Our installation crews end one incoming fibre cable per rack and patch from it. We need a sliding fibre splice box, one rack unit high, that joins the cable's twelve fibres to twelve front ports.

1. Volume: 4,000 a year. Works cost: at most 60 euros, adapters and pigtails apart.
2. Rack: 19-inch to IEC 60297, one unit (44.45 mm). 482.6 mm over the mounting flanges, fixing centres 465.1 x 31.75 mm, 450 mm clear between the posts.
3. Some cabinets have a door close to the posts. The box must be able to sit at least 35 mm further back, and even then reach no more than 350 mm behind the rack face, cables and leads apart.
4. Ports: twelve ST to IEC 61754-2, at least 25 mm apart so that fingers can turn the plugs. Unused ports are covered.
5. Splices: twelve, in our heat-shrink protectors (40 x 2.5 mm) or crimp protectors (30 x 3 x 1.2 mm). Stored fibre never bends tighter than 30 mm radius.
6. Cable: 7 to 11 mm diameter, from the rear, in our stock PG16 gland (23 mm hole). Leave at least two further entries for later. An 80 N tug on the cable must not reach the fibres.
7. Access: from the front, without tools. The sliding part draws out at least 140 mm, stops by itself and there carries 30 N at its front. For splicing it comes right out by hand.
8. Shut, it stays shut against a 50 N pull on the patch cords, wherever they are plugged. Opening and closing take finger force, 30 N at most on any control.
9. Mass: at most 4 kg, since one person holds it while fitting the screws.
10. All touchable metal is bonded to one earth point.
11. Use: indoors, -10 to +50 °C, left shut for years at a time.

---

## What the brief fixes

The rack gives 450 mm between the posts and 44.45 mm of height. I take a body 434 wide and 43.6 high. With 2 mm ear legs, washers and screw heads it measures 445.2 across.

Three load cases matter:

- **Drawer out, 30 N on its front.** This sizes the pan and its guides.
- **Box set back in its ears.** With the earth lead's coil, about 33 N hangs some 150 mm behind the rack face, or 4.9 N·m. This sizes the ears.
- **Shut, 50 N on one end port.** That port is 176 mm from the middle and the latches are at 208, so one latch takes (208 + 176)/416, or 46 N.

## One row of ports, one flat tray

Two rows in 43.6 mm would lie only about 20 mm apart, short of the 25 asked. One row of twelve at 32 mm spans 352 mm and leaves the panel's ends for the latches. Behind the plugs a 155 x 92 x 8 mm cassette lies flat. Ports, pigtails and cassette travel together, so no pigtail flexes. Behind the box, only the incoming cable and the earth lead need slack.

## Choices that cost and mass decide

| Question | Chosen | Set aside | Why |
|---|---|---|---|
| Guides | rails folded from the floor | ball runners | runners add two bought units and their screws to a 60 euro box |
| Sheet | 1 mm | 1.5 mm | 0.375 m² x 7.85 kg/m² = 2.9 kg; at 1.5 mm, 4.4 kg before any fittings |
| Floor | whole | two side strips | the whole floor ties the rails together, and weighs about 0.8 kg |
| Stop when open | sprung catches | screwed stops | the drawer must come out without tools |
| Latch | push-pull knob that spreads two legs | ball or magnet catch | a catch that holds 46 N by force alone also needs 46 N to open |
| Set-back | one long slot per ear | rows of holes | the screws are loosened, not removed |

## A drawer that slides on sheet metal

The pan is 429 wide and lies between floor laps 430 apart. Its sides run under rails whose flats stand 1 mm above them. At 160 mm out, the sides still reach 80 mm into the rails, because they run 9 mm past the rear wall.

The pan tips over the floor's front edge, 175 mm behind the panel, and is held down 66 mm further back. 30 N x 175 plus the drawer's own 15 N x 75 gives 6.4 N·m. Over a section modulus of about 63 mm³ that is 101 MPa, against a yield of at least 140 for DC01. The rails take 6,400/66 = 97 N together.

Two acetal catches butt on the rails' wide front ends. Their finger pads then stand 12 mm out of the mouth. Pressed down, they let the drawer out. Going in, their sloping arms duck under the stops.

## Latches that do not rely on friction

Each grommet snaps into the panel. Its two legs pass relaxed through an 8.2 mm hole in a housing tab. Pushing the knob 4 mm drives a 3.9 mm land between jaws 2.4 apart, so each leg spreads 0.75 and sets its shoulder 0.5 mm over the hole's edge. Two prongs on the plunger's tail make the click, so knob force and holding force are set separately.

## Keeping fibre at 30 mm

Two combs hold six splices each, 26 mm either side of the cassette's middle. From the innermost slot a fibre turns to the far wall: (61.4 - 0.45)/2 = 30.5 mm radius. The loops pass outside the combs in a lane of about 6 mm.

The rear wall has one open 23 mm entry and three knockouts. In line with each, an M4 stud takes the cable's yarn, so a tug goes into the pan. Four guides hold the slack behind the cassette.

## Materials and processes at 4,000 a year

This volume does not repay press tools for the large sheets. It does repay moulds, and a die for the ears.

| Piece | Material | Process | What it asks of the shape |
|---|---|---|---|
| Housing, floor | DC01, 1 mm | laser, brake, spot weld, powder | bend reliefs; close holes 0.14 larger for powder |
| Drawer pan | DC01, 1 mm | turret punch, brake, powder | pegs, bridges and knockouts formed in the sheet |
| Front panel | DC01, 1 mm | laser, brake, powder | masked studs |
| Ears | DC01, 2 mm | die, brake, powder | one shape for both sides; slots masked |
| Cassette, cover, combs | ABS | moulding | draft; windows under overhangs |
| Drawer catch | acetal | moulding | arm open from below |
| Latch grommet | PA6 | moulding, two slides | parted through the struts |
| Latch plunger | PC | moulding | parted through both prongs |
| Thumb nut, fibre guides | PA6 | moulding | straight pull |
| Dust cap | TPE | moulding | stripped off its core |

Bought: adapters, pigtails, gland, clinch nuts and studs, weld stud, thumb-nut insert, screws, nuts, washers, earth lead and terminals.

## Order of assembly

1. Press the clinch nuts and earth stud into the housing, weld in the floor, coat, and screw on the ears.
2. Fit studs to panel and pan and coat both. Fit adapters, grommets and then plungers to the panel.
3. Fit earth lead, catches, gland, yarn anchor and guides to the pan, then bolt on the panel. The 4.8 mm holes round its M4 studs let the latches be set to their tabs.
4. Add cassette, combs, cover and thumb nut. Connect the pigtails and cap the ports.
5. Slide the drawer in from the front until the catches click, then bolt the earth lead to the housing and leave it loosely coiled behind.

## Check against the brief

| Need | Verdict |
|---|---|
| 1 Cost | not costed; folded rails, one ear shape and no large press tools serve it; to be costed against 60 euros before release |
| 2 Rack | met: 43.6 high in 44.45, 445.2 between the posts' 450, standard centres |
| 3 Set-back and depth | met: 40 mm against 35; 302 mm to the gland's end when set back, against 350 |
| 4 Ports | met: twelve at 32 mm against 25, capped |
| 5 Splices | met in the cassette: twelve, 30.5 mm; not shown for the pigtails and slack outside it, which need a laying plan that keeps 30 mm |
| 6 Cable | gland takes 6 to 12 mm, three further entries: met; 80 N tug to be tested |
| 7 Access | 160 mm against 140: met; it comes out by hand, and its earth lead reaches 1.6 m in front of the rack: met; 30 N at mid-front gives 101 MPa in the pan against 140; 30 N at one end, rails and welds to be tested |
| 8 Staying shut | not met after lasting heat: 33 N a latch against 46; cold and new, to be tested; estimates, against 30 N, are 11 N to push a knob and 18 N to pull it, 5 N to press a catch (2.8 mm over a 44 mm arm) and 15 N to slide the open drawer (49 N on its guides x 0.3) |
| 9 Mass | met: 3.5 kg against 4 |
| 10 Earth | every sheet part and adapter has a bond to the housing's earth stud; resistance to be tested |
| 11 Climate | not met by the latches after lasting heat; the whole box to be tested with them |

Weak spots, accepted except for leaning and for the warm latches, whose legs are still nylon in the model:

- **Warm latches.** Nylon legs take a set. I estimate 65 N per knob after a year shut, but only 33 N after lasting heat, which is less than the 46 N case. This is the first thing to test. Before release the legs must be spring steel instead of nylon, and in a test still hold 46 N after lasting heat at 50 °C, with at most 30 N at the knob; that adds a pressed part to the cost. The steel's thickness, the legs' shape and their seat in the grommet have still to be worked out.
- **Racking.** With friction of 0.3 and 80 mm guided, the drawer runs freely only if pushed within 80/0.6 = 133 mm of its middle. Near full stroke, use both knobs.
- **Droop.** Play of 0.87 mm in the bare rails' bends lowers the open panel by up to 2.3 mm; powder reduces it.
- **Leaning on it.** 50 N on the open panel brings the pan to about 155 MPa, above the 140 that DC01 assures, so it may stay bent. This is open: the pan needs a steel with a higher assured yield.
- **Reach.** At the stop, the cassette's rear 17 mm is still under the roof. The cover lifts over the stud and comes forward.
- **Tether.** The drawer stays bonded while the crews splice, so the earth lead sets how far it can go. From the housing's stud to the mouth takes 320 mm: a 400 mm lead would end 80 mm outside, and need a spanner there. The lead is therefore 2 m long. Less 320 and the 40 mm set-back, that leaves 1.6 m in front of the rack, enough for a table. The cable needs about 1.9 m of slack to match; to go further, the lead must be unbolted.
- **Protectors.** 60 mm splice protectors do not fit.

design.py (build123d, millimetres) builds the pieces and their assembly, and ends with product, the parts list, where each made piece names the folder of its shop programs. Its other words: bodies: what moves as one, the first standing still; joins: how the copies of a body hold; joints: a tree, each at 0 in the pose drawn; after: joints that move first; holds_by: the pair that keeps a setting, or hand, or load; flexible: thin and springy; stops: copies that meet at the end of a range; followers: pushed along until they touch; cables: drawn only; order: each copy with the way it comes from, and how far; show: about six seconds of the product at work; stands: false if it is held, hung or bolted down; mounted: what a wall, door or bench holds; comes_out: pulls right out; prop: only held or worked on; limbs: a latch, tab or flap that bends as part of its piece; carries: the load of its use; yearly: how many are made in a year; spec: the ratings, loads, sizes and flows of such a product; turn: leaves its place by turning; tools: tool points with their payload. Part 1 of 2:

FILE: design.py
"""19-inch 1U sliding fibre splice box with twelve ST ports."""
from math import copysign, cos, radians, sin, tan

from build123d import *


# Sheet steel
T = 1  # thickness and inside bend radius
BEND = 2 * T  # outside bend radius
CORNER = 2.5
COAT = 0.07  # powder on each face; close holes are cut larger by it
PLAY, RAIL_PLAY, GAP = 0.5, 1, 0.8  # beside the drawer, under its rails and at its shut edges, powder included

# Housing; y = 0 is the face of the ears and of the latch tabs
WIDTH, DEPTH, HEIGHT = 434, 243, 43.6
MID, SLEEVE = HEIGHT / 2, DEPTH - BEND
LIP_W, LIP_FRONT, LIP_FLAT, LIP_ROOT = 428, 1, 7, 14.5  # the lip is joggled down under the panel's flange
LIP_DROP, LIP_ANGLE = 1.8, 15
TAB_L, TAB_H, TAB_HOLE = 15.5, 16, 8.2 + 2 * COAT
LATCH_X = 208
SCREW_Y = (22, 72)
CLINCH_HOLE = 5.4  # for an M4 self-clinching nut
RETURN_L, RETURN_H, RETURN_Z = 17, 24, 26  # the walls turn in and close the rear corners
RAIL_W, RAIL_FRONT = 5, 2.5  # the floor's laps guide the drawer, and turn in over its sides
STOP_W, STOP_Y = 13, 13  # each rail's wide front end is the stop for a catch
EARTH_X, EARTH_STUD_L = 208, 16  # an earth stud on the housing and one on the drawer, with a lead between them
LEAD_R, LEAD_Y = 65, DEPTH + 40  # the lead's coil lies behind the box, between the cable entries

# Ears: rack face to IEC 60297, 1U
RACK_W, RACK_HOLES, RACK_SLOT = 482.6, (465.1, 31.75), (10, 6.6)
EAR_T, EAR_HEEL, EAR_L, EAR_LEG = 2, 11, 120, 32
RECESS, EAR_SLOT = 40, 4.2  # the box can be set back this far; the close, bare slot keeps it level

# Drawer; y = 0 is the panel's face
STROKE, WAY_OUT = 160, 250  # to the catches, with 80 still guided; with them pressed, until it is free
PULL = 142
PANEL_W, PANEL_TOP, PANEL_FOOT, PANEL_HOLE = 430, 9, 14, 6.9 + 2 * COAT
FOOT_W, FOOT_L = 340, 24  # the foot's longer middle brings its studs out from under the top flange
PORTS, PORT_PITCH = 12, 32
PORT_HOLE, PORT_FLAT = 9.7, 4.05  # D-hole for an ST adapter
PORT_X = [PORT_PITCH * (i - (PORTS - 1) / 2) for i in range(PORTS)]
FOOT_STUDS = [(x * PORT_PITCH, 16) for x in range(-5, 6, 2)]  # hold the panel to the pan
FLANGE_NUT_AF, FLANGE_NUT_H, FLANGE_D, FLANGE_T = 7, 4.6, 10, 0.8
CLINCH_STUD, FOOT_HOLE = 4, 4.8  # the wide holes let the latches be set to their tabs
PAN_W, PAN_FRONT, PAN_SIDE = WIDTH - 4 * T - 2 * PLAY, 2.5, 11
PAN_L, REAR_W, REAR_TOP, REAR_FLANGE = 235, 396, 40, 9  # the rear wall passes between the latch tabs and under the lip
RELIEF, LEAD_IN = 5, 3  # beside the rear wall; on the sides' ends, which reach to the back of the housing
DECK = 2 * T  # top of the pan's floor
ENTRY_X, ENTRY, KNOCKOUT_H = (-140, -100, 100, 140), 23, 0.5  # PG16 to DIN 40430
ANCHORS, DECK_STUD_L = [(x, 215) for x in ENTRY_X], 10  # in line with each entry a stud takes the cable's yarn
ANCHOR_WASHER_D, ANCHOR_WASHER_T = 12, 1
BRIDGE_X, BRIDGE_L, BRIDGE_W, BRIDGE_H = (-65, -35, 35, 65), 16, 4, 2.8  # for ties round the buffer tubes
KEY_D, KEY_H = 3.5, 0.6  # half-sheared pegs keep the cassette and the catches from turning
GUIDES = [Pos(0, 20) * Rot(Z=90 + a) * Pos(198, 0) for a in (-18, -6, 6, 18)]  # on the slack's arc behind the cassette

# Drawer catch; the origin lies on the deck, at its stud
CATCH_X, CATCH_Y, CATCH_KEY = 207, 224, 15
CATCH_W, CATCH_T, CATCH_BASE_W, CATCH_BASE, CATCH_HOLE = 7, 3, 10, (-6, CATCH_KEY + 4), 4.3
CATCH_HOOK, CATCH_BITE = STOP_Y + STROKE + T - CATCH_Y, 2  # where it meets the stop, and how far it stands above the rail's underside
CATCH_PAD_L, CATCH_PAD_T = 25, 2  # at the stop, the finger pad stands out of the housing's mouth
CATCH_LEAD_L, CATCH_LEAD_H = 5, 1.2  # a ramp on the pad's tip leads it under the stop
CATCH_HOOK_W = 3.5  # the hook is narrower than the arm, so that it springs up beside the rail

# Splice cassette, cover, holders and thumb nut
DRAFT, SHUT_OFF, ROOT = 1, 3, 0.4  # degrees on walls and on shut-offs; radius at the root of a rib
TRAY_Y = 133
TRAY_L, TRAY_W, TRAY_END_W, TRAY_WIDE_L, TRAY_H = 155, 92, 82, 97, 8
TRAY_FLOOR, TRAY_WALL, END_WALL = 2, 1.6, 33
HUB_D, HUB_BORE, HUB_RIB = 9.4, 6.1, (24, 1.3)
KEY_PITCH, BOSS_D, BOSS_BORE, BOSS_H = 41.8, 7.2, 4.2, 5
INNER_ARC, OUTER_ARC, ARC_X = (30, 22), (50, 50), 12  # radius and span; the loops lie against the outer guides and the walls
FINGER_T, FINGER_X, FINGER_LEAN, FINGER_GAP = 1.5, 30, 18, 0.8  # fingers hold the loops down
SIDE_FINGER, ARC_FINGER, END_FINGER = (14, 8), (9.5, 8), (8.5, 18)  # length and width
WALL_HOLE, WALL_HOLE_X = 2.2, (-40, -30, -15, -5, 5, 15, 30, 40)
TIE_SLOTS = [(20.5, 4.5, TRAY_W), (60, 3.5, TRAY_END_W), (66, 3.5, TRAY_END_W)]  # x, width, the tray's width there
TIE_L, TIE_NOTCH = 8.5, 2
CORNER_NOTCH, CORNER_NOTCH_X = (4, 1), 73.5
PEG_Y, END_PEGS = 38, (143, 10)
PEG_D, PEG_H, PEG_HOLE = 4, 2, 4.6
PEGS = [*GridLocations(2 * FINGER_X, 2 * PEG_Y, 2, 2), *GridLocations(*END_PEGS, 2, 2)]
COVER_T, COVER_HOLE, COVER_VENT, VENT_X, END_VENT_X = 1.5, 4.5, 2, 40, 74.5
LABEL, LABEL_Y, LABEL_DEPTH = (67, 15), -23, 0.2
LUG_T, LUG_W, LUG_L, LUG_BARB, LUG_PLAY = 1.2, 3, 7.6, 0.4, 0.1  # under each end vent a lug snaps below a ledge of the cassette
LUG_X, LEDGE_W = END_VENT_X - COVER_VENT / 2, 1
COMB_Y, COMB_L, COMB_BASE, COMB_H = 26, 32, 1.5, 4.3  # from each slot a fibre turns to the far wall at R30 or more; the loops pass outside the holders
SPLICES, SPLICE_GAP, COMB_RIB, COMB_RIB_L = 6, 2.4, 1.2, 11  # each gap takes a heat-shrink protector of 2.5
COMB_PITCH = SPLICE_GAP + COMB_RIB
COMB_LIP, COMB_LIP_L, COMB_LIP_X, COMB_LIP_Z = 0.15, 2, 9, 5.1  # its soft sleeve snaps under the ribs' lips
CRIMP_GAP, CRIMP_H, CRIMP_X = 1.1, 1.5, 5  # it lies on low posts, which grip a crimp protector of 1.2 between them
COMB_PINS, COMB_PIN, COMB_SEAT = 24, 1.4, 1.7
CLIP_T, CLIP_W, CLIP_BEAM, CLIP_BARB, CLIP_LEDGE = 1, 4, 16, 0.5, 1  # a barb on a springy beam catches under the floor
CLIP_PLAY = 0.2
NUT_D, NUT_H, NUT_FLUTES, FLUTE_D = 14.5, 6, 18, 1.4
NUT_HUB, NUT_RIM, NUT_TOP = 8.8, 11.2, 1.8  # cored from below
INSERT_D, INSERT_L, INSERT_SEAT, NUT_BORE = 5, 5, 0.9, 4.3  # a brass M4 insert carries the thread, and is drawn onto a shoulder
STUD_M, STUD_PITCH, STUD_L = 4, 0.7, 30
GUIDE_L, GUIDE_W, GUIDE_H, GUIDE_WALL, GUIDE_ARM = 22, 14, 10, 1.5, (14, 6)
GUIDE_GATE = 0.7  # under the hook's lip, less than a fibre

# Push-pull latch; z = 0 is the panel's face, +z toward the user
HEAD_D, HEAD_T, HEAD_H = 11, 1.6, 2.8
KNOB_D, KNOB_Z, KNOB_T, COLLAR_D = 16, 13, 2.4, 5.6
LATCH_STROKE, STEM_D = 4, 4.7
NECK_D, NECK_L, BARB, BARB_L = 6.8, T + 0.3, 0.45, 4
HEAD_BORE, SLIT = 4.9, 1  # the split head closes as the barbs pass the panel; then the stem keeps it open
RING_L, RING_BORE = 3.1, 4.3  # the ring at the grommet's far end carries two struts and two legs
LEG_ROOT, LEG_TIP, LEG_W, LEG_SLOT, LEG_THIN = -14.6, -2.1, 3.2, 0.9, 0.25  # the legs point back at the latch tab
SHOULDER_D, SHOULDER_L, JAW_GAP, JAW_L = 7.7, 0.7, 2.4, 1.3  # their shoulders slope at 45 degrees
JAW_HOOK = 0.3  # the jaws' backs are raked, so that they keep their hold on the tail as the legs bend
WAIST_D, LAND_D, TAIL_D, JAW_PLAY = 2.3, 3.9, 4.1, 0.2  # the land spreads the jaws; the tail stays captive behind them
PRONG_L, BUMP, BUMP_L = 7.5, 0.4, 0.3  # the tail's two prongs click before and behind the ring
BUMP_Z = LEG_ROOT + BUMP

# ST adapter, plug and cap to IEC 61754-2; z as for the latch
ST_THREAD, ST_PITCH, ST_THREAD_L = 9.525, 0.794, 6  # 3/8-32
ST_FLANGE, ST_FLANGE_H, ST_BARREL, ST_BORE, ST_BORE_L, FERRULE = 11, 2.5, 7, 5.3, 5.5, 2.5
ST_FRONT, ST_REAR = 11, -14
ST_PIN, ST_PIN_SPAN, ST_PIN_BACK, BAYONET = 1.5, 8.6, 3, 60
WASHER_T, PORT_NUT_AF, PORT_NUT_H = 0.5, 12.7, 2.4
PLUG_D, PLUG_FRONT, PLUG_END, BOOT_END = 9.6, -7.5, -23, -43
CAP_D, CAP_L, CAP_GAP = 9.2, 13, 0.5
CAP_BORE, CAP_GROOVE = 6.6, 7.8

FIBRES = ["#c8282d", "#1e9646", "#2864c8", "#e6d21e", "#f0f0f0", "#787878", "#6e3c28", "#78328c", "#46c8c8", "#141414", "#f0821e", "#f078a0"]
COIL_X, COIL_Y, COIL_R, COIL_STEP, COIL_OVAL = 143, 157, 47, 1.5, 6
BAG_W, BAG_L, BAG_H, BAG_FRONT, FILM = 120, 118, 6, 89, 0.2
NOTICE, NOTICE_AT = (95, 116), Pos(-146, 149)
REPORT, REPORT_AT = (70, 80), Pos(148.5, 164.5) * Rot(Z=-12)

# Cable gland PG16
GLAND_D, GLAND_AF, GLAND_H, GLAND_HEX, GLAND_THREAD, GLAND_CABLE, LOCKNUT_AF, LOCKNUT_H = 22.5, 27, 28, 6.7, 9, 12, 30, 6

# Ring terminal for 2.5 mm2
PALM_D, PALM_T, PALM_HOLE, BARREL_D, BARREL_BORE, BARREL_END = 8, 1.6, 4.3, 4.2, 2.6, 14

CATCHES = [(-CATCH_X, CATCH_Y), (CATCH_X, CATCH_Y)]
KEYS = [(-KEY_PITCH / 2, TRAY_Y), (KEY_PITCH / 2, TRAY_Y), *[(x, y + CATCH_KEY) for x, y in CATCHES]]

UP = (Align.CENTER, Align.CENTER, Align.MIN)
DOWN = (Align.CENTER, Align.CENTER, Align.MAX)
OUTWARD = (Align.MIN, Align.CENTER)


def folded(*corners, t=T):
    """The section of a bent sheet, from the corners of its middle line."""
    points = [Vector(c) for c in corners]
    with BuildSketch() as section:
        with BuildLine():
            at = points[0]
            for corner, onward in zip(points[1:], points[2:]):
                arrive, leave = (corner - at).normalized(), (onward - corner).normalized()
                setback = 1.5 * t * tan(radians(arrive.get_angle(leave)) / 2)
                flat = Line(at, corner - arrive * setback)
                at = TangentArc(flat @ 1, corner + leave * setback, tangent=arrive) @ 1
            Line(at, points[-1])
        trace(line_width=t)
    return section.sketch


def edges_at(part, along, axis, *values):
    """The edges that run along one axis and lie at these places on another."""
    return [e for e in part.edges().filter_by(along) if any(abs(e.center().dot(axis.direction) - v) < 1e-3 for v in values)]


def roots(part, z):
    """The edges where ribs and bosses stand on the floor at this height."""
    floor = part.faces().filter_by(Plane.XY).filter_by_position(Axis.Z, z - 0.01, z + 0.01).sort_by(SortBy.AREA)[-1]
    return [edge for wire in floor.inner_wires() for edge in wire.edges()]


def make_housing():
    wall, roof, lip = WIDTH / 2 - T / 2, HEIGHT - T / 2, HEIGHT - T / 2 - LIP_DROP
    with BuildPart() as housing:
        with BuildSketch(Plane.XZ):
            add(folded((-wall, 0), (-wall, roof), (wall, roof), (wall, 0)))
        extrude(amount=-SLEEVE)
        with BuildSketch(Plane.YZ):  # room for the lip and the tabs, bend reliefs, holes for the clinch nuts
            with Locations((0, HEIGHT)):
                Rectangle(2 * LIP_ROOT, 2 * BEND)
            with Locations((0, MID)):
                Rectangle(2 * BEND, TAB_H)
                with GridLocations(0, TAB_H + T, 1, 2):
                    SlotOverall(2 * (BEND + 1.5 * T), T)
            with Locations([(y, MID) for y in SCREW_Y]):
                Circle(CLINCH_HOLE / 2)
        extrude(amount=WIDTH / 2, both=True, mode=Mode.SUBTRACT)
        fillet([e for e in edges_at(housing, Axis.X, Axis.Y, 0) if abs(e.center().Z - MID) > TAB_H], CORNER)
        with BuildSketch(Plane.YZ):  # lip
            add(folded((LIP_FRONT, lip), (LIP_FLAT, lip), (LIP_FLAT + LIP_DROP / tan(radians(LIP_ANGLE)), roof), (LIP_ROOT, roof)))
        extrude(amount=LIP_W / 2, both=True)
        fillet(edges_at(housing, Axis.Z, Axis.Y, LIP_FRONT), CORNER)
        for y, inward, z, height, length in ((0, 1, MID, TAB_H, TAB_L), (DEPTH, -1, RETURN_Z, RETURN_H, RETURN_L)):  # latch tabs, rear returns
            with BuildSketch(Plane.XY.offset(z)):
                for s in (-1, 1):
                    add(folded((s * wall, y + inward * (BEND + T)), (s * wall, y + inward * T / 2), (s * (WIDTH / 2 - length), y + inward * T / 2)))
            extrude(amount=height / 2, both=True)
            fillet(edges_at(housing, Axis.Y, Axis.X, length - WIDTH / 2, WIDTH / 2 - length), CORNER)
        with BuildSketch(Plane.XZ):
            with Locations((-LATCH_X, MID), (LATCH_X, MID)):
                Circle(TAB_HOLE / 2)
        extrude(amount=-T, mode=Mode.SUBTRACT)
        with Locations(Pos(EARTH_X, DEPTH, RETURN_Z) * Rot(X=-90)):
            Hole(CLINCH_STUD / 2, T)
    return housing.part


def make_floor():
    side, rail, rim = WIDTH / 2 - 1.5 * T, PAN_SIDE + RAIL_PLAY + T / 2, WIDTH / 2 - T - STOP_W
    with BuildPart() as floor:
        with BuildSketch(Plane.XZ.offset(-SLEEVE)):
            add(folded((-rim, rail), (-side, rail), (-side, T / 2), (side, T / 2), (side, rail), (rim, rail)))
        extrude(amount=SLEEVE - RAIL_FRONT)
        with Locations((0, STOP_Y, PAN_SIDE)):  # the rails are narrow behind the stops
            Box(WIDTH - 2 * (T + RAIL_W), DEPTH, HEIGHT, align=(Align.CENTER, Align.MIN, Align.MIN), mode=Mode.SUBTRACT)
        with BuildSketch(), Locations((0, GAP - T)):  # room for the panel's foot; the laps run on beside it
            Rectangle(WIDTH, 2 * PANEL_FOOT)
            RectangleRounded(FOOT_W + 4 * GAP, 2 * FOOT_L, BEND)
        extrude(amount=BEND + T / 2, mode=Mode.SUBTRACT)
    return floor.part


def make_ear():
    """One shape for both sides; the origin lies on the housing's wall, at half height."""
    reach, slot = (RACK_W - WIDTH) / 2, SCREW_Y[1] - SCREW_Y[0] + RECESS
    with BuildPart() as ear:
        with BuildSketch():
            add(folded((reach, EAR_T / 2), (EAR_T / 2, EAR_T / 2), (EAR_T / 2, EAR_L), t=EAR_T))
        extrude(amount=HEIGHT / 2, both=True)
        with BuildSketch(Plane.YZ):  # the leg steps down behind its heel, and is slotted
            with Locations((EAR_HEEL, 0)):
                Rectangle(EAR_L, HEIGHT, align=OUTWARD)
                Rectangle(EAR_L, EAR_LEG, align=OUTWARD, mode=Mode.SUBTRACT)
            with Locations((SCREW_Y[0] + slot / 2, 0)):
                SlotCenterToCenter(slot, EAR_SLOT)
        extrude(amount=EAR_T, mode=Mode.SUBTRACT)
        fillet(edges_at(ear, Axis.X, Axis.Y, EAR_HEEL, EAR_L) + edges_at(ear, Axis.Y, Axis.X, reach), CORNER)
        with BuildSketch(Plane.XZ):
            with Locations(((RACK_HOLES[0] - WIDTH) / 2, 0)), GridLocations(0, RACK_HOLES[1], 1, 2):
                SlotOverall(*RACK_SLOT)
        extrude(amount=-EAR_T, mode=Mode.SUBTRACT)
    return ear.part


def make_front_panel():
    with BuildPart() as panel:
        with BuildSketch(Plane.YZ):
            add(folded((FOOT_L, T / 2), (T / 2, T / 2), (T / 2, HEIGHT - T / 2), (PANEL_TOP, HEIGHT - T / 2)))
        extrude(amount=PANEL_W / 2, both=True)
        with BuildSketch(), Locations((0, FOOT_L)):  # the foot is short at both ends
            Rectangle(PANEL_W, 2 * (FOOT_L - PANEL_FOOT))
            Rectangle(FOOT_W, 2 * FOOT_L, mode=Mode.SUBTRACT)
        extrude(amount=T, mode=Mode.SUBTRACT)
        fillet(edges_at(panel, Axis.Z, Axis.Y, PANEL_TOP, PANEL_FOOT, FOOT_L), BEND)
        with BuildSketch(Plane.XZ):
            with Locations([(x, MID) for x in PORT_X]):
                Circle(PORT_HOLE / 2 + COAT)
            split(bisect_by=Plane.XZ.offset(-MID - PORT_FLAT - COAT))
            with Locations((-LATCH_X, MID), (LATCH_X, MID)):
                Circle(PANEL_HOLE / 2)
        extrude(amount=-T, mode=Mode.SUBTRACT)
        with Locations(FOOT_STUDS):
            Hole(CLINCH_STUD / 2, T)
    return panel.part


def make_drawer_pan():
    side, deck, rear, top = PAN_W / 2 - T / 2, DECK - T / 2, PAN_L - T / 2, REAR_TOP - T / 2
    root, end = PAN_L - BEND - T, DEPTH + T
    wall = Plane.XZ.offset(T - PAN_L).shift_origin((0, PAN_L - T, MID))  # the rear wall's inner face
    with BuildPart() as pan:
        with BuildSketch(Plane.XZ.offset(-end)):
            add(folded((-side, PAN_SIDE), (-side, deck), (side, deck), (side, PAN_SIDE)))
        extrude(amount=end - PAN_FRONT)
        chamfer([e for e in edges_at(pan, Axis.X, Axis.Z, PAN_SIDE) if e.center().Y > root], LEAD_IN)
        with Locations((0, end)):  # the rear wall rises from between two strips of the deck
            Box(REAR_W + 2 * RELIEF, 2 * (end - root), DECK, align=UP, mode=Mode.SUBTRACT)
        with BuildSketch(Plane.YZ):
            add(folded((root, deck), (rear, deck), (rear, top), (PAN_L - T + REAR_FLANGE, top)))
        extrude(amount=REAR_W / 2, both=True)
        with Locations((0, 0, DECK)):
            with Locations(FOOT_STUDS):
                Hole(FOOT_HOLE / 2, T)
            with Locations(ANCHORS + CATCHES):
                Hole(CLINCH_STUD / 2, T)
            with Locations(KEYS):  # half-shears
                Cylinder(KEY_D / 2, KEY_H, align=UP)
                with Locations((0, 0, -T)):
                    Cylinder(KEY_D / 2, KEY_H, align=UP, mode=Mode.SUBTRACT)
        with Locations(wall):
            Hole(CLINCH_STUD / 2, T)  # for the earth stud
            with Locations((ENTRY_X[0], 0)):
                Hole(ENTRY / 2, T)
            with Locations([(x, 0) for x in ENTRY_X[1:]]):  # knockouts
                Cylinder(ENTRY / 2, KNOCKOUT_H, align=UP)
                with Locations((0, 0, -T)):
                    Cylinder(ENTRY / 2, KNOCKOUT_H, align=UP, mode=Mode.SUBTRACT)
        for lift, mode in ((0, Mode.ADD), (-T, Mode.SUBTRACT)):  # bridges
            with BuildSketch(Plane(wall.origin, (1, 0, 0), (0, 0, 1))):
                with Locations([(x, -lift) for x in BRIDGE_X]):
                    Trapezoid(BRIDGE_L, BRIDGE_H, 45, align=(Align.CENTER, Align.MIN), rotation=180)
            extrude(amount=BRIDGE_W / 2, both=True, mode=mode)
    return pan.part


def catch_underside():
    """From the base, along the arm and the pad; the pad passes under the rail."""
    low = PAN_SIDE + RAIL_PLAY - DECK - 0.3 - CATCH_PAD_T
    return [(CATCH_BASE[0], 0), (CATCH_HOOK + CATCH_T, low), (CATCH_HOOK - CATCH_PAD_L, low)]


def make_drawer_catch():
    root, knee, (tip, low) = catch_underside()
    pad, hook = low + CATCH_PAD_T, PAN_SIDE + RAIL_PLAY - DECK + CATCH_BITE
    with BuildPart() as catch:  # a springy arm that butts on the rail's stop until it is pressed down
        with BuildSketch(Plane.YZ):
            Polygon((0, 0), root, knee, (tip, low), (tip, pad - CATCH_LEAD_H), (tip + CATCH_LEAD_L, pad), (CATCH_HOOK, pad), (CATCH_HOOK, hook),
                    (CATCH_HOOK + 1, hook), (root[0], CATCH_T), (0, CATCH_T), align=None)
        extrude(amount=CATCH_W / 2, both=True)
        with Locations((0, CATCH_HOOK, pad)), GridLocations(CATCH_W + CATCH_HOOK_W, 0, 2, 1):  # room for the rail beside the hook
            Box(CATCH_W, 2 * CATCH_PAD_L, CATCH_T, align=UP, mode=Mode.SUBTRACT)
        fillet(edges_at(catch, Axis.Z, Axis.Y, tip), CORNER)
        with BuildSketch(), Locations((0, sum(CATCH_BASE) / 2)):
            RectangleRounded(CATCH_BASE_W, CATCH_BASE[1] - CATCH_BASE[0], 1)
        extrude(amount=CATCH_T, taper=DRAFT)
        Hole(CATCH_HOLE / 2, CATCH_T)
        with Locations((0, CATCH_KEY)):
            Hole(KEY_D / 2 + 0.2, CATCH_T)
    return catch.part


def tray_outline():
    step = (TRAY_W - TRAY_END_W) / 2
    with BuildSketch() as outline:
        Rectangle(TRAY_L, TRAY_END_W)
        with Locations((0, TRAY_END_W / 2)):
            Trapezoid(TRAY_WIDE_L + 2 * step, step, 45, align=(Align.CENTER, Align.MIN))
        mirror(about=Plane.XZ)
    return outline.sketch

def fingers(root, grow, height, angle):
    """Blocks for the overhanging fingers, from root off their walls; grown, they are the windows that undercut them."""
    blocks = []
    for places, (length, width) in (
        ([Pos(x, TRAY_W / 2 - TRAY_WALL) * Rot(Z=-90) for x in (-FINGER_X, FINGER_X)], SIDE_FINGER),
        ([Pos(ARC_X, 0) * Rot(Z=a) * Pos(OUTER_ARC[0], 0) * Rot(Z=180) for a in (-FINGER_LEAN, FINGER_LEAN)], ARC_FINGER),
        ([Pos(ARC_X + INNER_ARC[0], 0)], ARC_FINGER),
        ([Pos(TRAY_L / 2 - TRAY_WALL, 0) * Rot(Z=180)], END_FINGER),
    ):
        with BuildPart(mode=Mode.PRIVATE) as block:
            with BuildSketch() as plan, Locations((root, 0)):
                Rectangle(length + grow - root, width + 2 * grow, align=OUTWARD)
                fillet(plan.vertices().group_by(Axis.X)[-1], 3 + grow)
            extrude(amount=height)
            draft(block.faces().filter_by(Plane.XY, reverse=True), Plane.XY, angle)
        blocks += [Rot(Z=a) * place * block.part for place in places for a in (0, 180)]
    return blocks


def tray_windows():
    """Openings in the floor: windows under the fingers, slots for cable ties, and stepped seats for the holders' clips."""
    with BuildPart() as windows:
        add(fingers(0.3, FINGER_GAP, TRAY_H - FINGER_T, SHUT_OFF))
        for x, width, across in TIE_SLOTS:
            with GridLocations(2 * x, across - TIE_L, 2, 2):
                Box(width, TIE_L, TRAY_FLOOR, align=UP)
        with GridLocations(COMB_L - 2 * CLIP_T, 2 * COMB_Y, 2, 2):
            Box(2 * CLIP_T + CLIP_PLAY, CLIP_W + 2 * CLIP_PLAY, TRAY_FLOOR, align=UP)
        with GridLocations(COMB_L, 2 * COMB_Y, 2, 2):
            Box(2 * CLIP_T, CLIP_W + 2 * CLIP_PLAY, TRAY_FLOOR - CLIP_LEDGE + CLIP_PLAY, align=UP)
    return windows.part


def wall_holes():
    with BuildPart() as holes:
        with BuildSketch(Plane.XZ.offset(TRAY_W / 2 + 1)):
            with Locations([(x, TRAY_H / 2) for x in WALL_HOLE_X]):
                Circle(WALL_HOLE / 2)
        extrude(amount=-TRAY_WALL - 2)
    return holes.part


def make_cassette():
    with BuildPart() as tray:
        extrude(tray_outline(), TRAY_FLOOR, taper=DRAFT)
        with BuildSketch():  # walls, open at the four corners
            add(tray_outline())
            offset(amount=-TRAY_WALL, kind=Kind.INTERSECTION, mode=Mode.SUBTRACT)
            gap = TRAY_END_W / 2 - TRAY_WALL - END_WALL / 2
            with GridLocations(0, END_WALL + gap, 1, 2):
                Rectangle(TRAY_L, gap, mode=Mode.SUBTRACT)
        extrude(amount=TRAY_H, taper=DRAFT)
        with BuildLine(mode=Mode.PRIVATE) as arcs:
            for (r, span), side in ((INNER_ARC, -1), (OUTER_ARC, 1)):
                for x, a in ((ARC_X, 0), (-ARC_X, 180)):
                    CenterArc((x, 0), r + side * TRAY_WALL / 2, a - span / 2, span)
        with BuildSketch():  # curved guides and hub
            for arc in arcs.edges():
                SlotArc(arc, TRAY_WALL)
            Circle(HUB_D / 2)
            Rectangle(*HUB_RIB)
        extrude(amount=TRAY_H, taper=DRAFT)
        with BuildSketch(), GridLocations(KEY_PITCH, 0, 2, 1):
            Circle(BOSS_D / 2)
        extrude(amount=BOSS_H, taper=DRAFT)
        fillet(roots(tray, TRAY_FLOOR), ROOT)
        add(fingers(-0.8, 0, TRAY_H, DRAFT))
        add(tray_windows(), mode=Mode.SUBTRACT)
        ledge = TRAY_L / 2 - TRAY_WALL / 2 - LUG_X - LUG_PLAY
        with BuildSketch(Plane.XY.offset(TRAY_H - FINGER_T)), GridLocations(2 * (LUG_X + LUG_PLAY) + ledge, 0, 2, 1):  # ledges for the cover's lugs
            Rectangle(ledge, LEDGE_W)
        extrude(amount=TRAY_FLOOR + FINGER_T - TRAY_H, taper=DRAFT)
        with Locations((0, 0, TRAY_H)):  # slots for the lugs, and a notch at each corner
            with GridLocations(2 * (LUG_X + LUG_PLAY - LUG_T), 0, 2, 1):
                Box(2 * LUG_T, LUG_W + 4 * LUG_PLAY, FINGER_T, align=DOWN, mode=Mode.SUBTRACT)
            with GridLocations(2 * CORNER_NOTCH_X, TRAY_END_W, 2, 2):
                Box(CORNER_NOTCH[0], 2 * TRAY_WALL, CORNER_NOTCH[1], align=DOWN, mode=Mode.SUBTRACT)
        for x, width, across in TIE_SLOTS:
            with Locations((0, 0, TRAY_H)), GridLocations(2 * x, across, 2, 2):
                Box(width, 2 * TRAY_WALL, TIE_NOTCH, align=DOWN, mode=Mode.SUBTRACT)
        with BuildSketch():
            Circle(HUB_BORE / 2)
            with GridLocations(KEY_PITCH, 0, 2, 1):
                Circle(BOSS_BORE / 2)
        extrude(amount=TRAY_H, taper=-DRAFT, mode=Mode.SUBTRACT)
        with Locations(PEGS):
            Hole(PEG_HOLE / 2, TRAY_H)
        with GridLocations(COMB_PINS, 2 * COMB_Y, 2, 2):
            Hole(COMB_SEAT / 2, TRAY_FLOOR)
        add([wall_holes(), Rot(Z=180) * wall_holes()], mode=Mode.SUBTRACT)
    return tray.part


def make_cassette_cover():
    with BuildPart() as cover:
        extrude(tray_outline(), COVER_T, taper=DRAFT)
        with Locations(PEGS):  # hollow pegs enter the fingers
            Cylinder(PEG_D / 2, PEG_H, align=DOWN)
        with BuildSketch():
            Circle(COVER_HOLE / 2)
            with Locations(*PEGS, *GridLocations(2 * VENT_X, 2 * PEG_Y, 2, 2)):
                Circle(COVER_VENT / 2)
            with GridLocations(2 * END_VENT_X, 0, 2, 1):
                Rectangle(COVER_VENT, 2 * COVER_VENT)
        extrude(amount=PEG_H, both=True, mode=Mode.SUBTRACT)
        catch = TRAY_FLOOR - TRAY_H
        with BuildSketch(Plane.XZ):  # snap lugs
            Polygon((LUG_X, 0), (LUG_X - LUG_T, 0), (LUG_X - LUG_T, -LUG_L), (LUG_X - 0.2, -LUG_L), (LUG_X + LUG_BARB, catch - 0.6),
                    (LUG_X + LUG_BARB, catch - 0.4), (LUG_X, catch), align=None)
            mirror(about=Plane.YZ)
        extrude(amount=LUG_W / 2, both=True)
        with Locations((0, LABEL_Y, COVER_T)):
            Box(*LABEL, LABEL_DEPTH, align=DOWN, mode=Mode.SUBTRACT)
    return cover.part


def holder_windows():
    with BuildPart() as windows:  # under the lips
        with BuildSketch(), GridLocations(2 * COMB_LIP_X, COMB_PITCH, 2, SPLICES):
            Rectangle(COMB_LIP_L + 0.6, SPLICE_GAP + 0.2)
        extrude(amount=COMB_LIP_Z, taper=DRAFT / 2)
    return windows.part


def make_splice_holder():
    end, depth, top = COMB_L / 2, TRAY_FLOOR - 0.1, COMB_BASE + COMB_H
    with BuildPart() as comb:
        with BuildSketch():
            Rectangle(COMB_L, (SPLICES + 1) * COMB_PITCH - CRIMP_GAP + 0.3)
        extrude(amount=COMB_BASE, taper=DRAFT)
        with BuildSketch(Plane.XY.offset(COMB_BASE)), GridLocations(COMB_RIB_L + 3, COMB_PITCH, 2, SPLICES + 1):
            Rectangle(COMB_RIB_L, COMB_RIB)
        extrude(amount=COMB_H, taper=DRAFT / 2)
        with Locations((0, 0, COMB_BASE)), GridLocations(2 * CRIMP_X, COMB_PITCH, 2, SPLICES + 1):
            Cylinder((COMB_PITCH - CRIMP_GAP) / 2, CRIMP_H, align=UP)
        with BuildSketch(Plane.YZ.offset(-COMB_LIP_X), Plane.YZ.offset(COMB_LIP_X)), Locations((0, COMB_LIP_Z)):
            with GridLocations(COMB_PITCH, 0, SPLICES + 1, 1):
                Trapezoid(COMB_RIB + 2 * COMB_LIP, top - COMB_LIP_Z, 70, align=(Align.CENTER, Align.MIN))
            Rectangle(SPLICES * COMB_PITCH, 2 * COMB_H, mode=Mode.INTERSECT)
        extrude(amount=COMB_LIP_L / 2, both=True)
        add(holder_windows(), mode=Mode.SUBTRACT)
        with GridLocations(COMB_PINS, 0, 2, 1):
            Cylinder(COMB_PIN / 2, depth, align=DOWN)
        with BuildSketch(), GridLocations(COMB_L - 3 * CLIP_T, 0, 2, 1):  # slots free the two beams
            SlotOverall(CLIP_BEAM, CLIP_T, rotation=90)
        extrude(amount=COMB_BASE, mode=Mode.SUBTRACT)
        with BuildSketch(Plane.XZ):
            Polygon((end - CLIP_T, 0), (end - CLIP_T, -depth), (end, -depth), (end + CLIP_BARB, -CLIP_LEDGE - 0.2), (end + CLIP_BARB, -CLIP_LEDGE),
                    (end, -CLIP_LEDGE), (end, 0), align=None)
            mirror(about=Plane.YZ)
        extrude(amount=CLIP_W / 2, both=True)
    return comb.part


def make_thumb_nut():
    with BuildPart() as nut:
        with BuildSketch():
            Circle(NUT_D / 2)
        extrude(amount=NUT_H, taper=DRAFT)
        fillet(nut.edges().sort_by(Axis.Z)[-1], 0.6)
        with PolarLocations(NUT_D / 2, NUT_FLUTES):
            Cone(FLUTE_D / 2, FLUTE_D / 2 + 0.2, NUT_H, align=UP, mode=Mode.SUBTRACT)
        with BuildSketch(Plane.XZ) as groove, Locations(((NUT_RIM + NUT_HUB) / 4, 0)):
            Trapezoid((NUT_RIM - NUT_HUB) / 2, NUT_H - NUT_TOP, 90 - DRAFT, align=(Align.CENTER, Align.MIN))
            fillet(groove.vertices().group_by(Axis.Y)[-1], ROOT)
        revolve(axis=Axis.Z, mode=Mode.SUBTRACT)
        with Locations((0, 0, NUT_H)):
            CounterSinkHole(INSERT_D / 2, INSERT_D / 2 + 0.2, NUT_H - INSERT_SEAT, 90)
            Hole(NUT_BORE / 2, NUT_H)
    return nut.part


def guide_window():
    with BuildPart() as window:  # under the hook's arm, then under its lip
        with BuildSketch(), Locations((-GUIDE_WALL / 2, 0)):
            Rectangle(GUIDE_ARM[0] - GUIDE_WALL, GUIDE_ARM[1] + 2 * FINGER_GAP)
        extrude(amount=GUIDE_H - GUIDE_WALL, taper=SHUT_OFF)
        fillet(window.edges().filter_by(Axis.Y).group_by(Axis.Z)[-1], 2 * ROOT)
        with BuildSketch(), Locations((FINGER_GAP / 2, 0)):
            Rectangle(GUIDE_ARM[0] + FINGER_GAP, GUIDE_ARM[1] + 2 * FINGER_GAP)
        extrude(amount=GUIDE_WALL + GUIDE_GATE, taper=SHUT_OFF)
    return window.part


def make_fibre_guide():
    with BuildPart() as guide:  # a hook on a self-adhesive foot
        with BuildSketch():
            RectangleRounded(GUIDE_L, GUIDE_W, 2)
        extrude(amount=GUIDE_WALL, taper=DRAFT)
        with BuildSketch(), Locations((-GUIDE_WALL / 2, 0)):
            Rectangle(GUIDE_ARM[0] + GUIDE_WALL, GUIDE_ARM[1])
        extrude(amount=GUIDE_H, taper=DRAFT)
        fillet(roots(guide, GUIDE_WALL), ROOT)
        add(guide_window(), mode=Mode.SUBTRACT)
    return guide.part


def grommet_bore():
    """The room for the plunger's tail: round in the ring, flat between the legs, narrow between their jaws."""
    end, jaw, mouth = LEG_ROOT - RING_L, LEG_TIP - JAW_L, RING_BORE / 2 + 0.1
    flat = mouth - (jaw + JAW_HOOK - end) * tan(radians(DRAFT / 2))
    with BuildPart() as bore:
        with BuildSketch(Plane.YZ):
            Polygon((0, end), (mouth, end), (flat, jaw + JAW_HOOK), (JAW_GAP / 2, jaw), (0, jaw), align=None)
            mirror(about=Plane.YZ)
        extrude(amount=LEG_W / 2 + 0.1, both=True)
        with Locations((0, 0, end)):
            Cylinder(RING_BORE / 2, RING_L, align=UP)
        with Locations((0, 0, LEG_TIP)):
            Box(LEG_W + 0.2, JAW_GAP, JAW_L, align=DOWN)
    return bore.part


def make_latch_grommet():
    neck, shoulder, end = NECK_D / 2, SHOULDER_D / 2, LEG_ROOT - RING_L
    with BuildPart() as legs:
        with BuildSketch(Plane.XZ):
            Polygon((0, LEG_TIP), (shoulder - SHOULDER_L, LEG_TIP), (shoulder, LEG_TIP - SHOULDER_L), (shoulder, LEG_TIP - JAW_L),
                    (neck - LEG_THIN, LEG_TIP - 4), (neck, LEG_ROOT), (0, LEG_ROOT), align=None)
        revolve(axis=Axis.Z)
        Box(LEG_W, HEAD_D, -end, align=DOWN, mode=Mode.INTERSECT)
    with BuildPart() as grommet:
        with BuildSketch(Plane.XZ) as half:  # head, neck and shank
            Polygon((0, HEAD_H), (neck, HEAD_H), (neck + 0.3, HEAD_T), (HEAD_D / 2, HEAD_T - 0.2), (HEAD_D / 2, 0.03), (neck, 0), (neck, end + 0.5),
                    (neck - 0.2, end), (0, end), align=None)
            fillet(half.vertices().group_by(Axis.X)[-1].sort_by(Axis.Y)[-1], 0.8)
        revolve(axis=Axis.Z)
        with Locations((0, 0, -NECK_L)), GridLocations(2 * BARB, 0, 2, 1):  # barbs behind the panel
            Cone(neck - BARB - 0.1, neck, BARB_L, align=DOWN)
        with Locations((0, 0, LEG_ROOT)):  # a window leaves two struts; a slit parts the head
            Box(LEG_W + 2 * LEG_SLOT, HEAD_D, -T - LEG_ROOT, align=UP, mode=Mode.SUBTRACT)
            Box(SLIT, 2 * HEAD_D, HEAD_H - LEG_ROOT, align=UP, mode=Mode.SUBTRACT)
        with Locations((0, 0, HEAD_H)):
            Hole(HEAD_BORE / 2, HEAD_H + T)
        add(legs.part)
        add(grommet_bore(), mode=Mode.SUBTRACT)
    return grommet.part


def make_latch_plunger():
    """Pushed, its prongs click through the ring, and the jaws ride up onto the plain land."""
    stem, waist, land, tail, knob = STEM_D / 2, WAIST_D / 2, LAND_D / 2, TAIL_D / 2, KNOB_D / 2
    neck, cone, shoulder, back = LEG_TIP - JAW_L - JAW_PLAY, LEG_TIP + 0.4, HEAD_H + LATCH_STROKE, KNOB_Z - KNOB_T
    crest, flank, nose = BUMP_Z + BUMP_L / 2, BUMP + 0.1, tail - waist
    with BuildPart() as bump:  # 55 degrees against a pull, 45 against a push
        with BuildSketch(Plane.XZ):
            Polygon((0, crest + 0.7 * flank), (tail - flank, crest + 0.7 * flank), (tail, crest), (tail, crest - BUMP_L), (waist, crest - BUMP_L - nose),
                    (0, crest - BUMP_L - nose), align=None)
        revolve(axis=Axis.Z)
    with BuildPart() as plunger:
        with BuildSketch(Plane.XZ) as half:
            with BuildLine():
                Polyline((0, KNOB_Z), (0, BUMP_Z), (tail, BUMP_Z), (tail, neck), (waist, neck), (waist, cone), (land, cone + 1.5), (land, HEAD_H - 0.8),
                         (stem, HEAD_H - 0.6), (stem, shoulder), (COLLAR_D / 2, shoulder), (COLLAR_D / 2, back - 0.6), (knob, back), (knob, KNOB_Z - 0.3))
                RadiusArc((knob, KNOB_Z - 0.3), (0, KNOB_Z), -110)
            make_face()
            fillet(half.vertices().group_by(Axis.X)[-1], 0.9)
            fillet(half.vertices().sort_by_distance((COLLAR_D / 2, back - 0.6))[0], 1.5)
        revolve(axis=Axis.Z)
        with GridLocations(2 * BUMP, 0, 2, 1):
            add(bump.part)
        with BuildSketch(Plane.XZ), Locations((0, BUMP_Z)):
            SlotOverall(2 * PRONG_L, SLIT, rotation=90)
        extrude(amount=TAIL_D, both=True, mode=Mode.SUBTRACT)
    return plunger.part


def make_dust_cap():
    r, grip, pins = CAP_D / 2, CAP_BORE / 2, ST_FRONT - ST_FLANGE_H - ST_PIN_BACK - CAP_GAP
    with BuildPart() as cap:  # soft: it grips the barrel, and the pins lie in a groove
        with BuildSketch(Plane.XZ):
            with BuildLine():
                Polyline((grip, CAP_L - r), (grip, pins + 2), (CAP_GROOVE / 2, pins + 1), (CAP_GROOVE / 2, pins - 1), (grip, pins - 2), (grip, 0),
                         (r, 0), (r - 0.1, CAP_L - r))
                RadiusArc((r - 0.1, CAP_L - r), (0, CAP_L - 0.1), 0.1 - r)
                Line((0, CAP_L - 0.1), (0, CAP_L - r + grip))
                RadiusArc((0, CAP_L - r + grip), (grip, CAP_L - r), grip)
            make_face()
        revolve(axis=Axis.Z)
    return cap.part


# Bought parts


def make_st_adapter():
    with BuildPart() as adapter:
        Cylinder(ST_THREAD / 2, ST_THREAD_L, align=DOWN)
        split(bisect_by=Plane.XZ.offset(0.1 - PORT_FLAT))
        Cylinder(ST_FLANGE / 2, ST_FLANGE_H, align=UP)
        with PolarLocations(ST_FLANGE / 2, 20):  # straight knurl
            Box(0.5, 0.5, ST_FLANGE_H, rotation=(0, 0, 45), align=UP, mode=Mode.SUBTRACT)
        with Locations((0, 0, ST_REAR)):
            Cylinder(ST_BARREL / 2, ST_FRONT - ST_REAR, align=UP)
        with Locations(Pos(Z=ST_FRONT), Pos(Z=ST_REAR) * Rot(Y=180)):  # each end: bayonet pins, bore, key slot
            with Locations((0, 0, -ST_PIN_BACK)):
                Cylinder(ST_PIN / 2, ST_PIN_SPAN, rotation=(0, 90, 0))
            CounterBoreHole(FERRULE / 2, ST_BORE / 2, ST_BORE_L, ST_FRONT - ST_REAR)
            Box(1.2, ST_BARREL, 4.5, align=(Align.CENTER, Align.MIN, Align.MAX), mode=Mode.SUBTRACT)
    return adapter.part


def make_st_plug():
    """Ferrule, body and bayonet nut."""
    tip, body, bore, back = (ST_FRONT + ST_REAR) / 2, ST_REAR + ST_BORE_L, ST_BARREL / 2 + 0.1, ST_REAR - 1
    pin = ST_REAR + ST_PIN_BACK
    with BuildPart() as plug:
        with BuildSketch(Plane.XZ):
            Polygon((0, tip), (FERRULE / 2, tip), (FERRULE / 2, body), (ST_BORE / 2 - 0.1, body), (ST_BORE / 2 - 0.1, back), (bore, back),
                    (bore, PLUG_FRONT), (PLUG_D / 2, PLUG_FRONT), (PLUG_D / 2, PLUG_END), (0, PLUG_END), align=None)
        revolve(axis=Axis.Z)
        for a in (0, 180):  # L-shaped slots
            with BuildSketch(Plane.XZ.rotated((0, 0, a - 14))), Locations((ST_BARREL / 2, pin)):
                Rectangle(2, ST_PIN + 0.1, align=OUTWARD)
            revolve(axis=Axis.Z, revolution_arc=BAYONET + 28, mode=Mode.SUBTRACT)
            with Locations(Rot(Z=a + BAYONET) * Pos(PLUG_D / 2, 0, pin)):
                Box(3, ST_PIN + 0.3, -pin, align=UP, mode=Mode.SUBTRACT)
    return plug.part


def make_boot():
    with BuildPart() as boot, Locations((0, 0, BOOT_END)):
        Cone(2, 3.4, PLUG_END - BOOT_END, align=UP)
    return boot.part


def ring(outside, bore, height, align=UP):
    with BuildPart() as part:
        Cylinder(outside / 2, height, align=align)
        Hole(bore / 2)
    return part.part


def hex_nut(af, bore, height):
    with BuildPart() as nut:
        Cylinder(0.578 * af, height, align=UP)
        chamfer(nut.edges().sort_by(Axis.Z)[-1], 0.05 * af)
        with BuildSketch():
            RegularPolygon(af / 2, 6, major_radius=False)
            Circle(bore / 2, mode=Mode.SUBTRACT)
        extrude(amount=height, mode=Mode.INTERSECT)
    return nut.part


def make_flange_nut():
    with BuildPart() as nut:
        add([hex_nut(FLANGE_NUT_AF, CLINCH_STUD, FLANGE_NUT_H), ring(FLANGE_D, CLINCH_STUD, FLANGE_T)])
    return nut.part


def stud(d, length):
    with BuildPart() as part:
        Cylinder(d / 2, length, align=UP)
        chamfer(part.edges().sort_by(Axis.Z)[-1], 0.12 * d)
    return part.part


def make_weld_stud():
    with BuildPart() as part:
        add(stud(STUD_M, STUD_L))
        Cylinder(STUD_M / 2 + 0.75, 1, align=UP)
    return part.part


def make_clinch_nut():
    with BuildPart() as nut:
        Cylinder(7.9 / 2, 2, align=UP)
        Cylinder(CLINCH_HOLE / 2, 0.9, align=DOWN)
        Hole(2)
    return nut.part


def make_ear_screw():
    with BuildPart() as screw:
        Cylinder(4, 3.1, align=UP)
        fillet(screw.edges().sort_by(Axis.Z)[-1], 1.7)
        add(stud(4, 10), rotation=(180, 0, 0))
        with Locations((0, 0, 3.1)), PolarLocations(0, 2, 0, 180):  # cross recess
            Box(4.4, 1, 2, align=DOWN, mode=Mode.SUBTRACT)
    return screw.part


def make_cable_gland():
    with BuildPart() as gland:
        Cylinder(GLAND_AF / 2 - 0.5, GLAND_H, align=UP)
        fillet(gland.edges().sort_by(Axis.Z)[-1], 5)
        add(hex_nut(GLAND_AF, GLAND_CABLE, GLAND_HEX))
        with Locations((0, 0, GLAND_HEX + 1)):
            add(hex_nut(GLAND_AF, GLAND_CABLE, 10))
        Cylinder(GLAND_D / 2, GLAND_THREAD, align=DOWN)
        Hole(GLAND_CABLE / 2)
    return gland.part


def make_ring_terminal():
    with BuildPart() as terminal:
        Cylinder(PALM_D / 2, PALM_T, align=UP)
        Box(PALM_D, BARREL_BORE, PALM_T, align=(Align.MIN, Align.CENTER, Align.MIN))
        Hole(PALM_HOLE / 2)
        with BuildSketch(Plane.YZ.offset(BARREL_END)), Locations((0, BARREL_D / 2)):
            Circle(BARREL_D / 2)
            Circle(BARREL_BORE / 2, mode=Mode.SUBTRACT)
        extrude(amount=-BARREL_END / 2)
    return terminal.part


def make_bag():
    with BuildPart() as bag:
        with BuildSketch(Plane.XZ), Locations((0, BAG_H / 2)):
            SlotOverall(BAG_W, BAG_H)
        extrude(amount=-BAG_L)
        offset(amount=-FILM, openings=bag.faces().sort_by(Axis.Y)[0])
    return bag.part


def slip(width, length):
    with BuildPart() as paper:
        Box(width, length, FILM, align=UP)
    return paper.part


OPEN = Pos(0, -T - PULL, 0)
TRAY = OPEN * Pos(0, TRAY_Y, DECK)
ON_PORTS = [OPEN * Pos(x, 0, MID) * Rot(X=90) for x in PORT_X]
ON_LATCHES = [OPEN * Pos(x, 0, MID) * Rot(X=90) for x in (-LATCH_X, LATCH_X)]

ON_WALLS = [Pos(s * WIDTH / 2, y, MID) * Rot(Y=s * 90) for s in (-1, 1) for y in SCREW_Y]
ON_ENTRY = OPEN * Pos(ENTRY_X[0], PAN_L, MID) * Rot(X=-90)
ON_EARTHS = [OPEN * Pos(0, PAN_L - T, MID) * Rot(X=-90), Pos(EARTH_X, DEPTH - T, RETURN_Z) * Rot(X=-90) * Rot(Z=180)]
ON_ANCHORS = [OPEN * Pos(x, y, DECK) for x, y in ANCHORS]
ON_CATCHES = [OPEN * Pos(x, y, DECK) for x, y in CATCHES]
BEHIND = Pos(Z=-T) * Rot(Y=180)  # on the far face of a sheet


def pigtail(i):
    x, centre, r = PORT_X[i], copysign(COIL_X, PORT_X[i]), COIL_R + COIL_STEP * (i % 6)
    sense = -1 if i in (4, 5) else 1
    run = centre + sense * r - x
    lean = max(-1, min(1, run / 80))
    way = [((x, -BOOT_END, MID), (0, 1, 0))]
    if abs(run) > 100:  # the middle ports' fibres first run along the cassette
        way.append(((x + sense * 38, BAG_FRONT - 8.5, DECK + 10), (sense, 0.15, -0.2)))
    heading = radians(70 * lean)
    way.append(((x + run - 42 * lean, BAG_FRONT, DECK + 4.5), (sin(heading), cos(heading), -0.18)))
    for quarter in range(9):
        a, out = radians(90 * quarter), r - quarter / 2
        way.append(((centre + sense * out * cos(a), COIL_Y + (out - COIL_OVAL) * sin(a), DECK + 1 + quarter / 3), (-sense * sin(a), cos(a), 0)))
    return {"d": 0.9, "finish": f"{FIBRES[i]} plastic", "through": [["drawer", list(OPEN.position + p), d] for p, d in way]}


def earth_lead():
    """Green and yellow, 2.5 mm2, 2 m long: its coil hangs behind the box, and lets the drawer come out to a table, still bonded."""
    coil = [(radians(-90 * quarter), MID + 9 - quarter) for quarter in range(1, 17)]
    drawer, housing = [list((place * Pos(BARREL_END, 0, T + BARREL_D / 2)).position) for place in ON_EARTHS]
    return {"d": 3.4, "finish": "#7fb02a plastic", "through": [
        ["housing", housing, [-1, 0, 0]], ["housing", [EARTH_X / 2, LEAD_Y, MID + 8], [-1, 0, 0]],
        *[["housing", [LEAD_R * cos(a), LEAD_Y + LEAD_R * (1 + sin(a)), z], [sin(a), -cos(a), 0]] for a, z in coil],
        ["drawer", list(OPEN.position + (EARTH_X / 4, PAN_L + 25, MID)), [-0.3, -1, 0]], ["drawer", drawer, [-1, 0, 0]]]}


if __name__ == "__main__":
    ear, screw, clinch_nut = make_ear(), make_ear_screw(), make_clinch_nut()
    ear_washer, clinch_stud, flange_nut = ring(8, 4.3, WASHER_T), stud(CLINCH_STUD, 8), make_flange_nut()
    deck_stud, earth_stud, terminal, catch = stud(CLINCH_STUD, DECK_STUD_L), stud(CLINCH_STUD, EARTH_STUD_L), make_ring_terminal(), make_drawer_catch()
    adapter, plug, boot, cap = make_st_adapter(), make_st_plug(), make_boot(), make_dust_cap()
    washer, port_nut = ring(PORT_NUT_AF, PORT_HOLE, WASHER_T), hex_nut(PORT_NUT_AF, ST_THREAD, PORT_NUT_H)
    grommet, plunger, holder, guide, bag = make_latch_grommet(), make_latch_plunger(), make_splice_holder(), make_fibre_guide(), make_bag()
    assembly = Compound(children=[
        Location() * make_housing(),  # Housing-1
        Location() * make_floor(),  # Floor-1
        *[Pos(s * WIDTH / 2, 0, MID) * Rot(Y=a) * ear for s, a in ((-1, 180), (1, 0))],  # Ear
        *[place * BEHIND * clinch_nut for place in ON_WALLS],  # Clinch nut
        *[place * Pos(Z=EAR_T) * ear_washer for place in ON_WALLS],  # Ear washer
        *[place * Pos(Z=EAR_T + WASHER_T) * screw for place in ON_WALLS],  # Ear screw
        OPEN * make_drawer_pan(),  # Drawer pan-1
        OPEN * make_front_panel(),  # Front panel-1
        *[OPEN * Pos(x, y, 0) * clinch_stud for x, y in FOOT_STUDS],  # Panel stud
        *[OPEN * Pos(x, y, DECK) * flange_nut for x, y in FOOT_STUDS],  # Panel nut
        *[place * Pos(Z=-T) * deck_stud for place in ON_CATCHES + ON_ANCHORS],  # Deck stud
        *[place * catch for place in ON_CATCHES],  # Drawer catch
        *[place * Pos(Z=CATCH_T) * flange_nut for place in ON_CATCHES],  # Catch nut
        ON_ANCHORS[0] * ring(ANCHOR_WASHER_D, 4.3, ANCHOR_WASHER_T),  # Anchor washer-1
        ON_ANCHORS[0] * Pos(Z=ANCHOR_WASHER_T) * flange_nut,  # Anchor nut-1
        *[place * earth_stud for place in ON_EARTHS],  # Earth stud
        *[place * Pos(Z=T) * terminal for place in ON_EARTHS],  # Earth terminal
        *[place * Pos(Z=T + PALM_T) * flange_nut for place in ON_EARTHS],  # Earth nut
        *[place * grommet for place in ON_LATCHES],  # Latch grommet
        *[place * plunger for place in ON_LATCHES],  # Latch plunger
        *[place * adapter for place in ON_PORTS],  # ST adapter
        *[place * BEHIND * washer for place in ON_PORTS],  # Lock washer
        *[place * BEHIND * Pos(Z=WASHER_T) * port_nut for place in ON_PORTS],  # Adapter nut
        *[place * Pos(Z=ST_FLANGE_H + CAP_GAP) * cap for place in ON_PORTS],  # Dust cap
        *[place * plug for place in ON_PORTS],  # Pigtail plug
        *[place * boot for place in ON_PORTS],  # Pigtail boot
        TRAY * make_weld_stud(),  # Centre stud-1
        TRAY * make_cassette(),  # Cassette-1
        *[TRAY * Rot(Z=a) * Pos(0, COMB_Y, TRAY_FLOOR) * holder for a in (180, 0)],  # Splice holder
        TRAY * Pos(Z=TRAY_H) * make_cassette_cover(),  # Cassette cover-1
        TRAY * Pos(Z=TRAY_H + COVER_T) * make_thumb_nut(),  # Thumb nut-1
        TRAY * Pos(Z=TRAY_H + COVER_T + INSERT_SEAT + INSERT_L) * ring(INSERT_D, STUD_M, INSERT_L, DOWN),  # Nut insert-1
        *[OPEN * Pos(Z=DECK) * place * guide for place in GUIDES],  # Fibre guide
        ON_ENTRY * make_cable_gland(),  # Cable gland-1
        ON_ENTRY * BEHIND * hex_nut(LOCKNUT_AF, GLAND_D, LOCKNUT_H),  # Gland locknut-1
        *[OPEN * Pos(x, BAG_FRONT, DECK) * bag for x in (-COIL_X, COIL_X)],  # Bag
        OPEN * NOTICE_AT * Pos(Z=DECK + BAG_H) * slip(*NOTICE),  # Handling notice-1
        OPEN * REPORT_AT * Pos(Z=DECK + BAG_H) * slip(*REPORT),  # Test report-1
    ])


def copies(name, count):
    return [f"{name}-{i + 1}" for i in range(count)]


def thread(male, d, pitch, start, end):
    return [{"male": male, "d": d, "pitch": pitch, "from": [0, 0, start], "to": [0, 0, end]}]


def put(names, way, travel):
    return {"put": names, "from": way, "travel": travel}


GREY, CREAM, BLACK = "#b9bbc2 paint", "#e6e0cd plastic", "black plastic"
PIGTAIL = "ST pigtail, multimode 50/125, 0.9 mm x 2 m"
FLANGE_NUT = {"bought": "toothed flange nut M4, 10 x 4.6, class 8, zinc plated", "material": "mild steel S235", "finish": "zinc steel", "grams": 1.5,
              "threads": thread(False, CLINCH_STUD, STUD_PITCH, 0, FLANGE_NUT_H)}
FRONT, BACK, ABOVE, BELOW = [0, -1, 0], [0, 1, 0], [0, 0, 1], [0, 0, -1]
LATCHES = {"left latch": 1, "right latch": 2}
LEGS = [(f"{latch} {leg} leg", n, s) for latch, n in LATCHES.items() for leg, s in (("upper", 1), ("lower", -1))]
PRONGS = [(f"{latch} {prong} prong", n, s) for latch, n in LATCHES.items() for prong, s in (("first", 1), ("second", -1))]
LUGS = {"left lug": -1, "right lug": 1}
ARMS, PRESSED = {"left catch": 1, "right catch": 2}, 3.6  # degrees
NUT_OFF, COVER_OFF = 60 * 360, 28  # degrees and mm, until both are clear of the stud
PANEL_STUDS, PANEL_NUTS = copies("Panel stud", len(FOOT_STUDS)), copies("Panel nut", len(FOOT_STUDS))
DECK_STUDS = copies("Deck stud", len(CATCHES + ANCHORS))
PER_PORT = ("ST adapter", "Lock washer", "Adapter nut", "Dust cap", "Pigtail plug", "Pigtail boot")

product = {
    "name": "19-inch 1U sliding fibre splice box, 12 ST ports",
    "yearly": 4000,
    "pieces": {
        "Housing": {"folder": "housing", "material": "steel DC01", "finish": GREY},
        "Floor": {"folder": "floor", "material": "steel DC01", "finish": GREY},
        "Ear": {"folder": "ear", "material": "steel DC01", "finish": GREY},
        "Drawer pan": {"folder": "drawer_pan", "material": "steel DC01", "finish": GREY},
        "Front panel": {"folder": "front_panel", "material": "steel DC01", "finish": GREY},
        "Latch grommet": {"folder": "latch_grommet", "material": "PA6", "finish": BLACK, "flexible": True},
        "Latch plunger": {"folder": "latch_plunger", "material": "PC", "finish": BLACK},
        "Drawer catch": {"folder": "drawer_catch", "material": "acetal (POM)", "finish": "#b9bbc2 plastic"},
        "Cassette": {"folder": "cassette", "material": "ABS", "finish": CREAM},
        "Cassette cover": {"folder": "cassette_cover", "material": "ABS", "finish": CREAM},
        "Splice holder": {"folder": "splice_holder", "material": "ABS", "finish": "red plastic"},
        "Thumb nut": {"folder": "thumb_nut", "material": "PA6", "finish": "white plastic"},
        "Fibre guide": {"folder": "fibre_guide", "material": "PA6", "finish": "white plastic"},
        "Dust cap": {"folder": "dust_cap", "material": "TPE", "finish": "#ccd0d8 plastic"},
        "Ear screw": {"bought": "ISO7045 M4x10"},
        "Ear washer": {"bought": "toothed lock washer M4, DIN 6798 A, 8 x 0.5", "material": "spring steel", "finish": "zinc steel", "grams": 0.1},
        "Clinch nut": {"bought": "CLINCH M4"},
        "Panel stud": {"bought": "STUD M4x8"},
        "Panel nut": FLANGE_NUT,
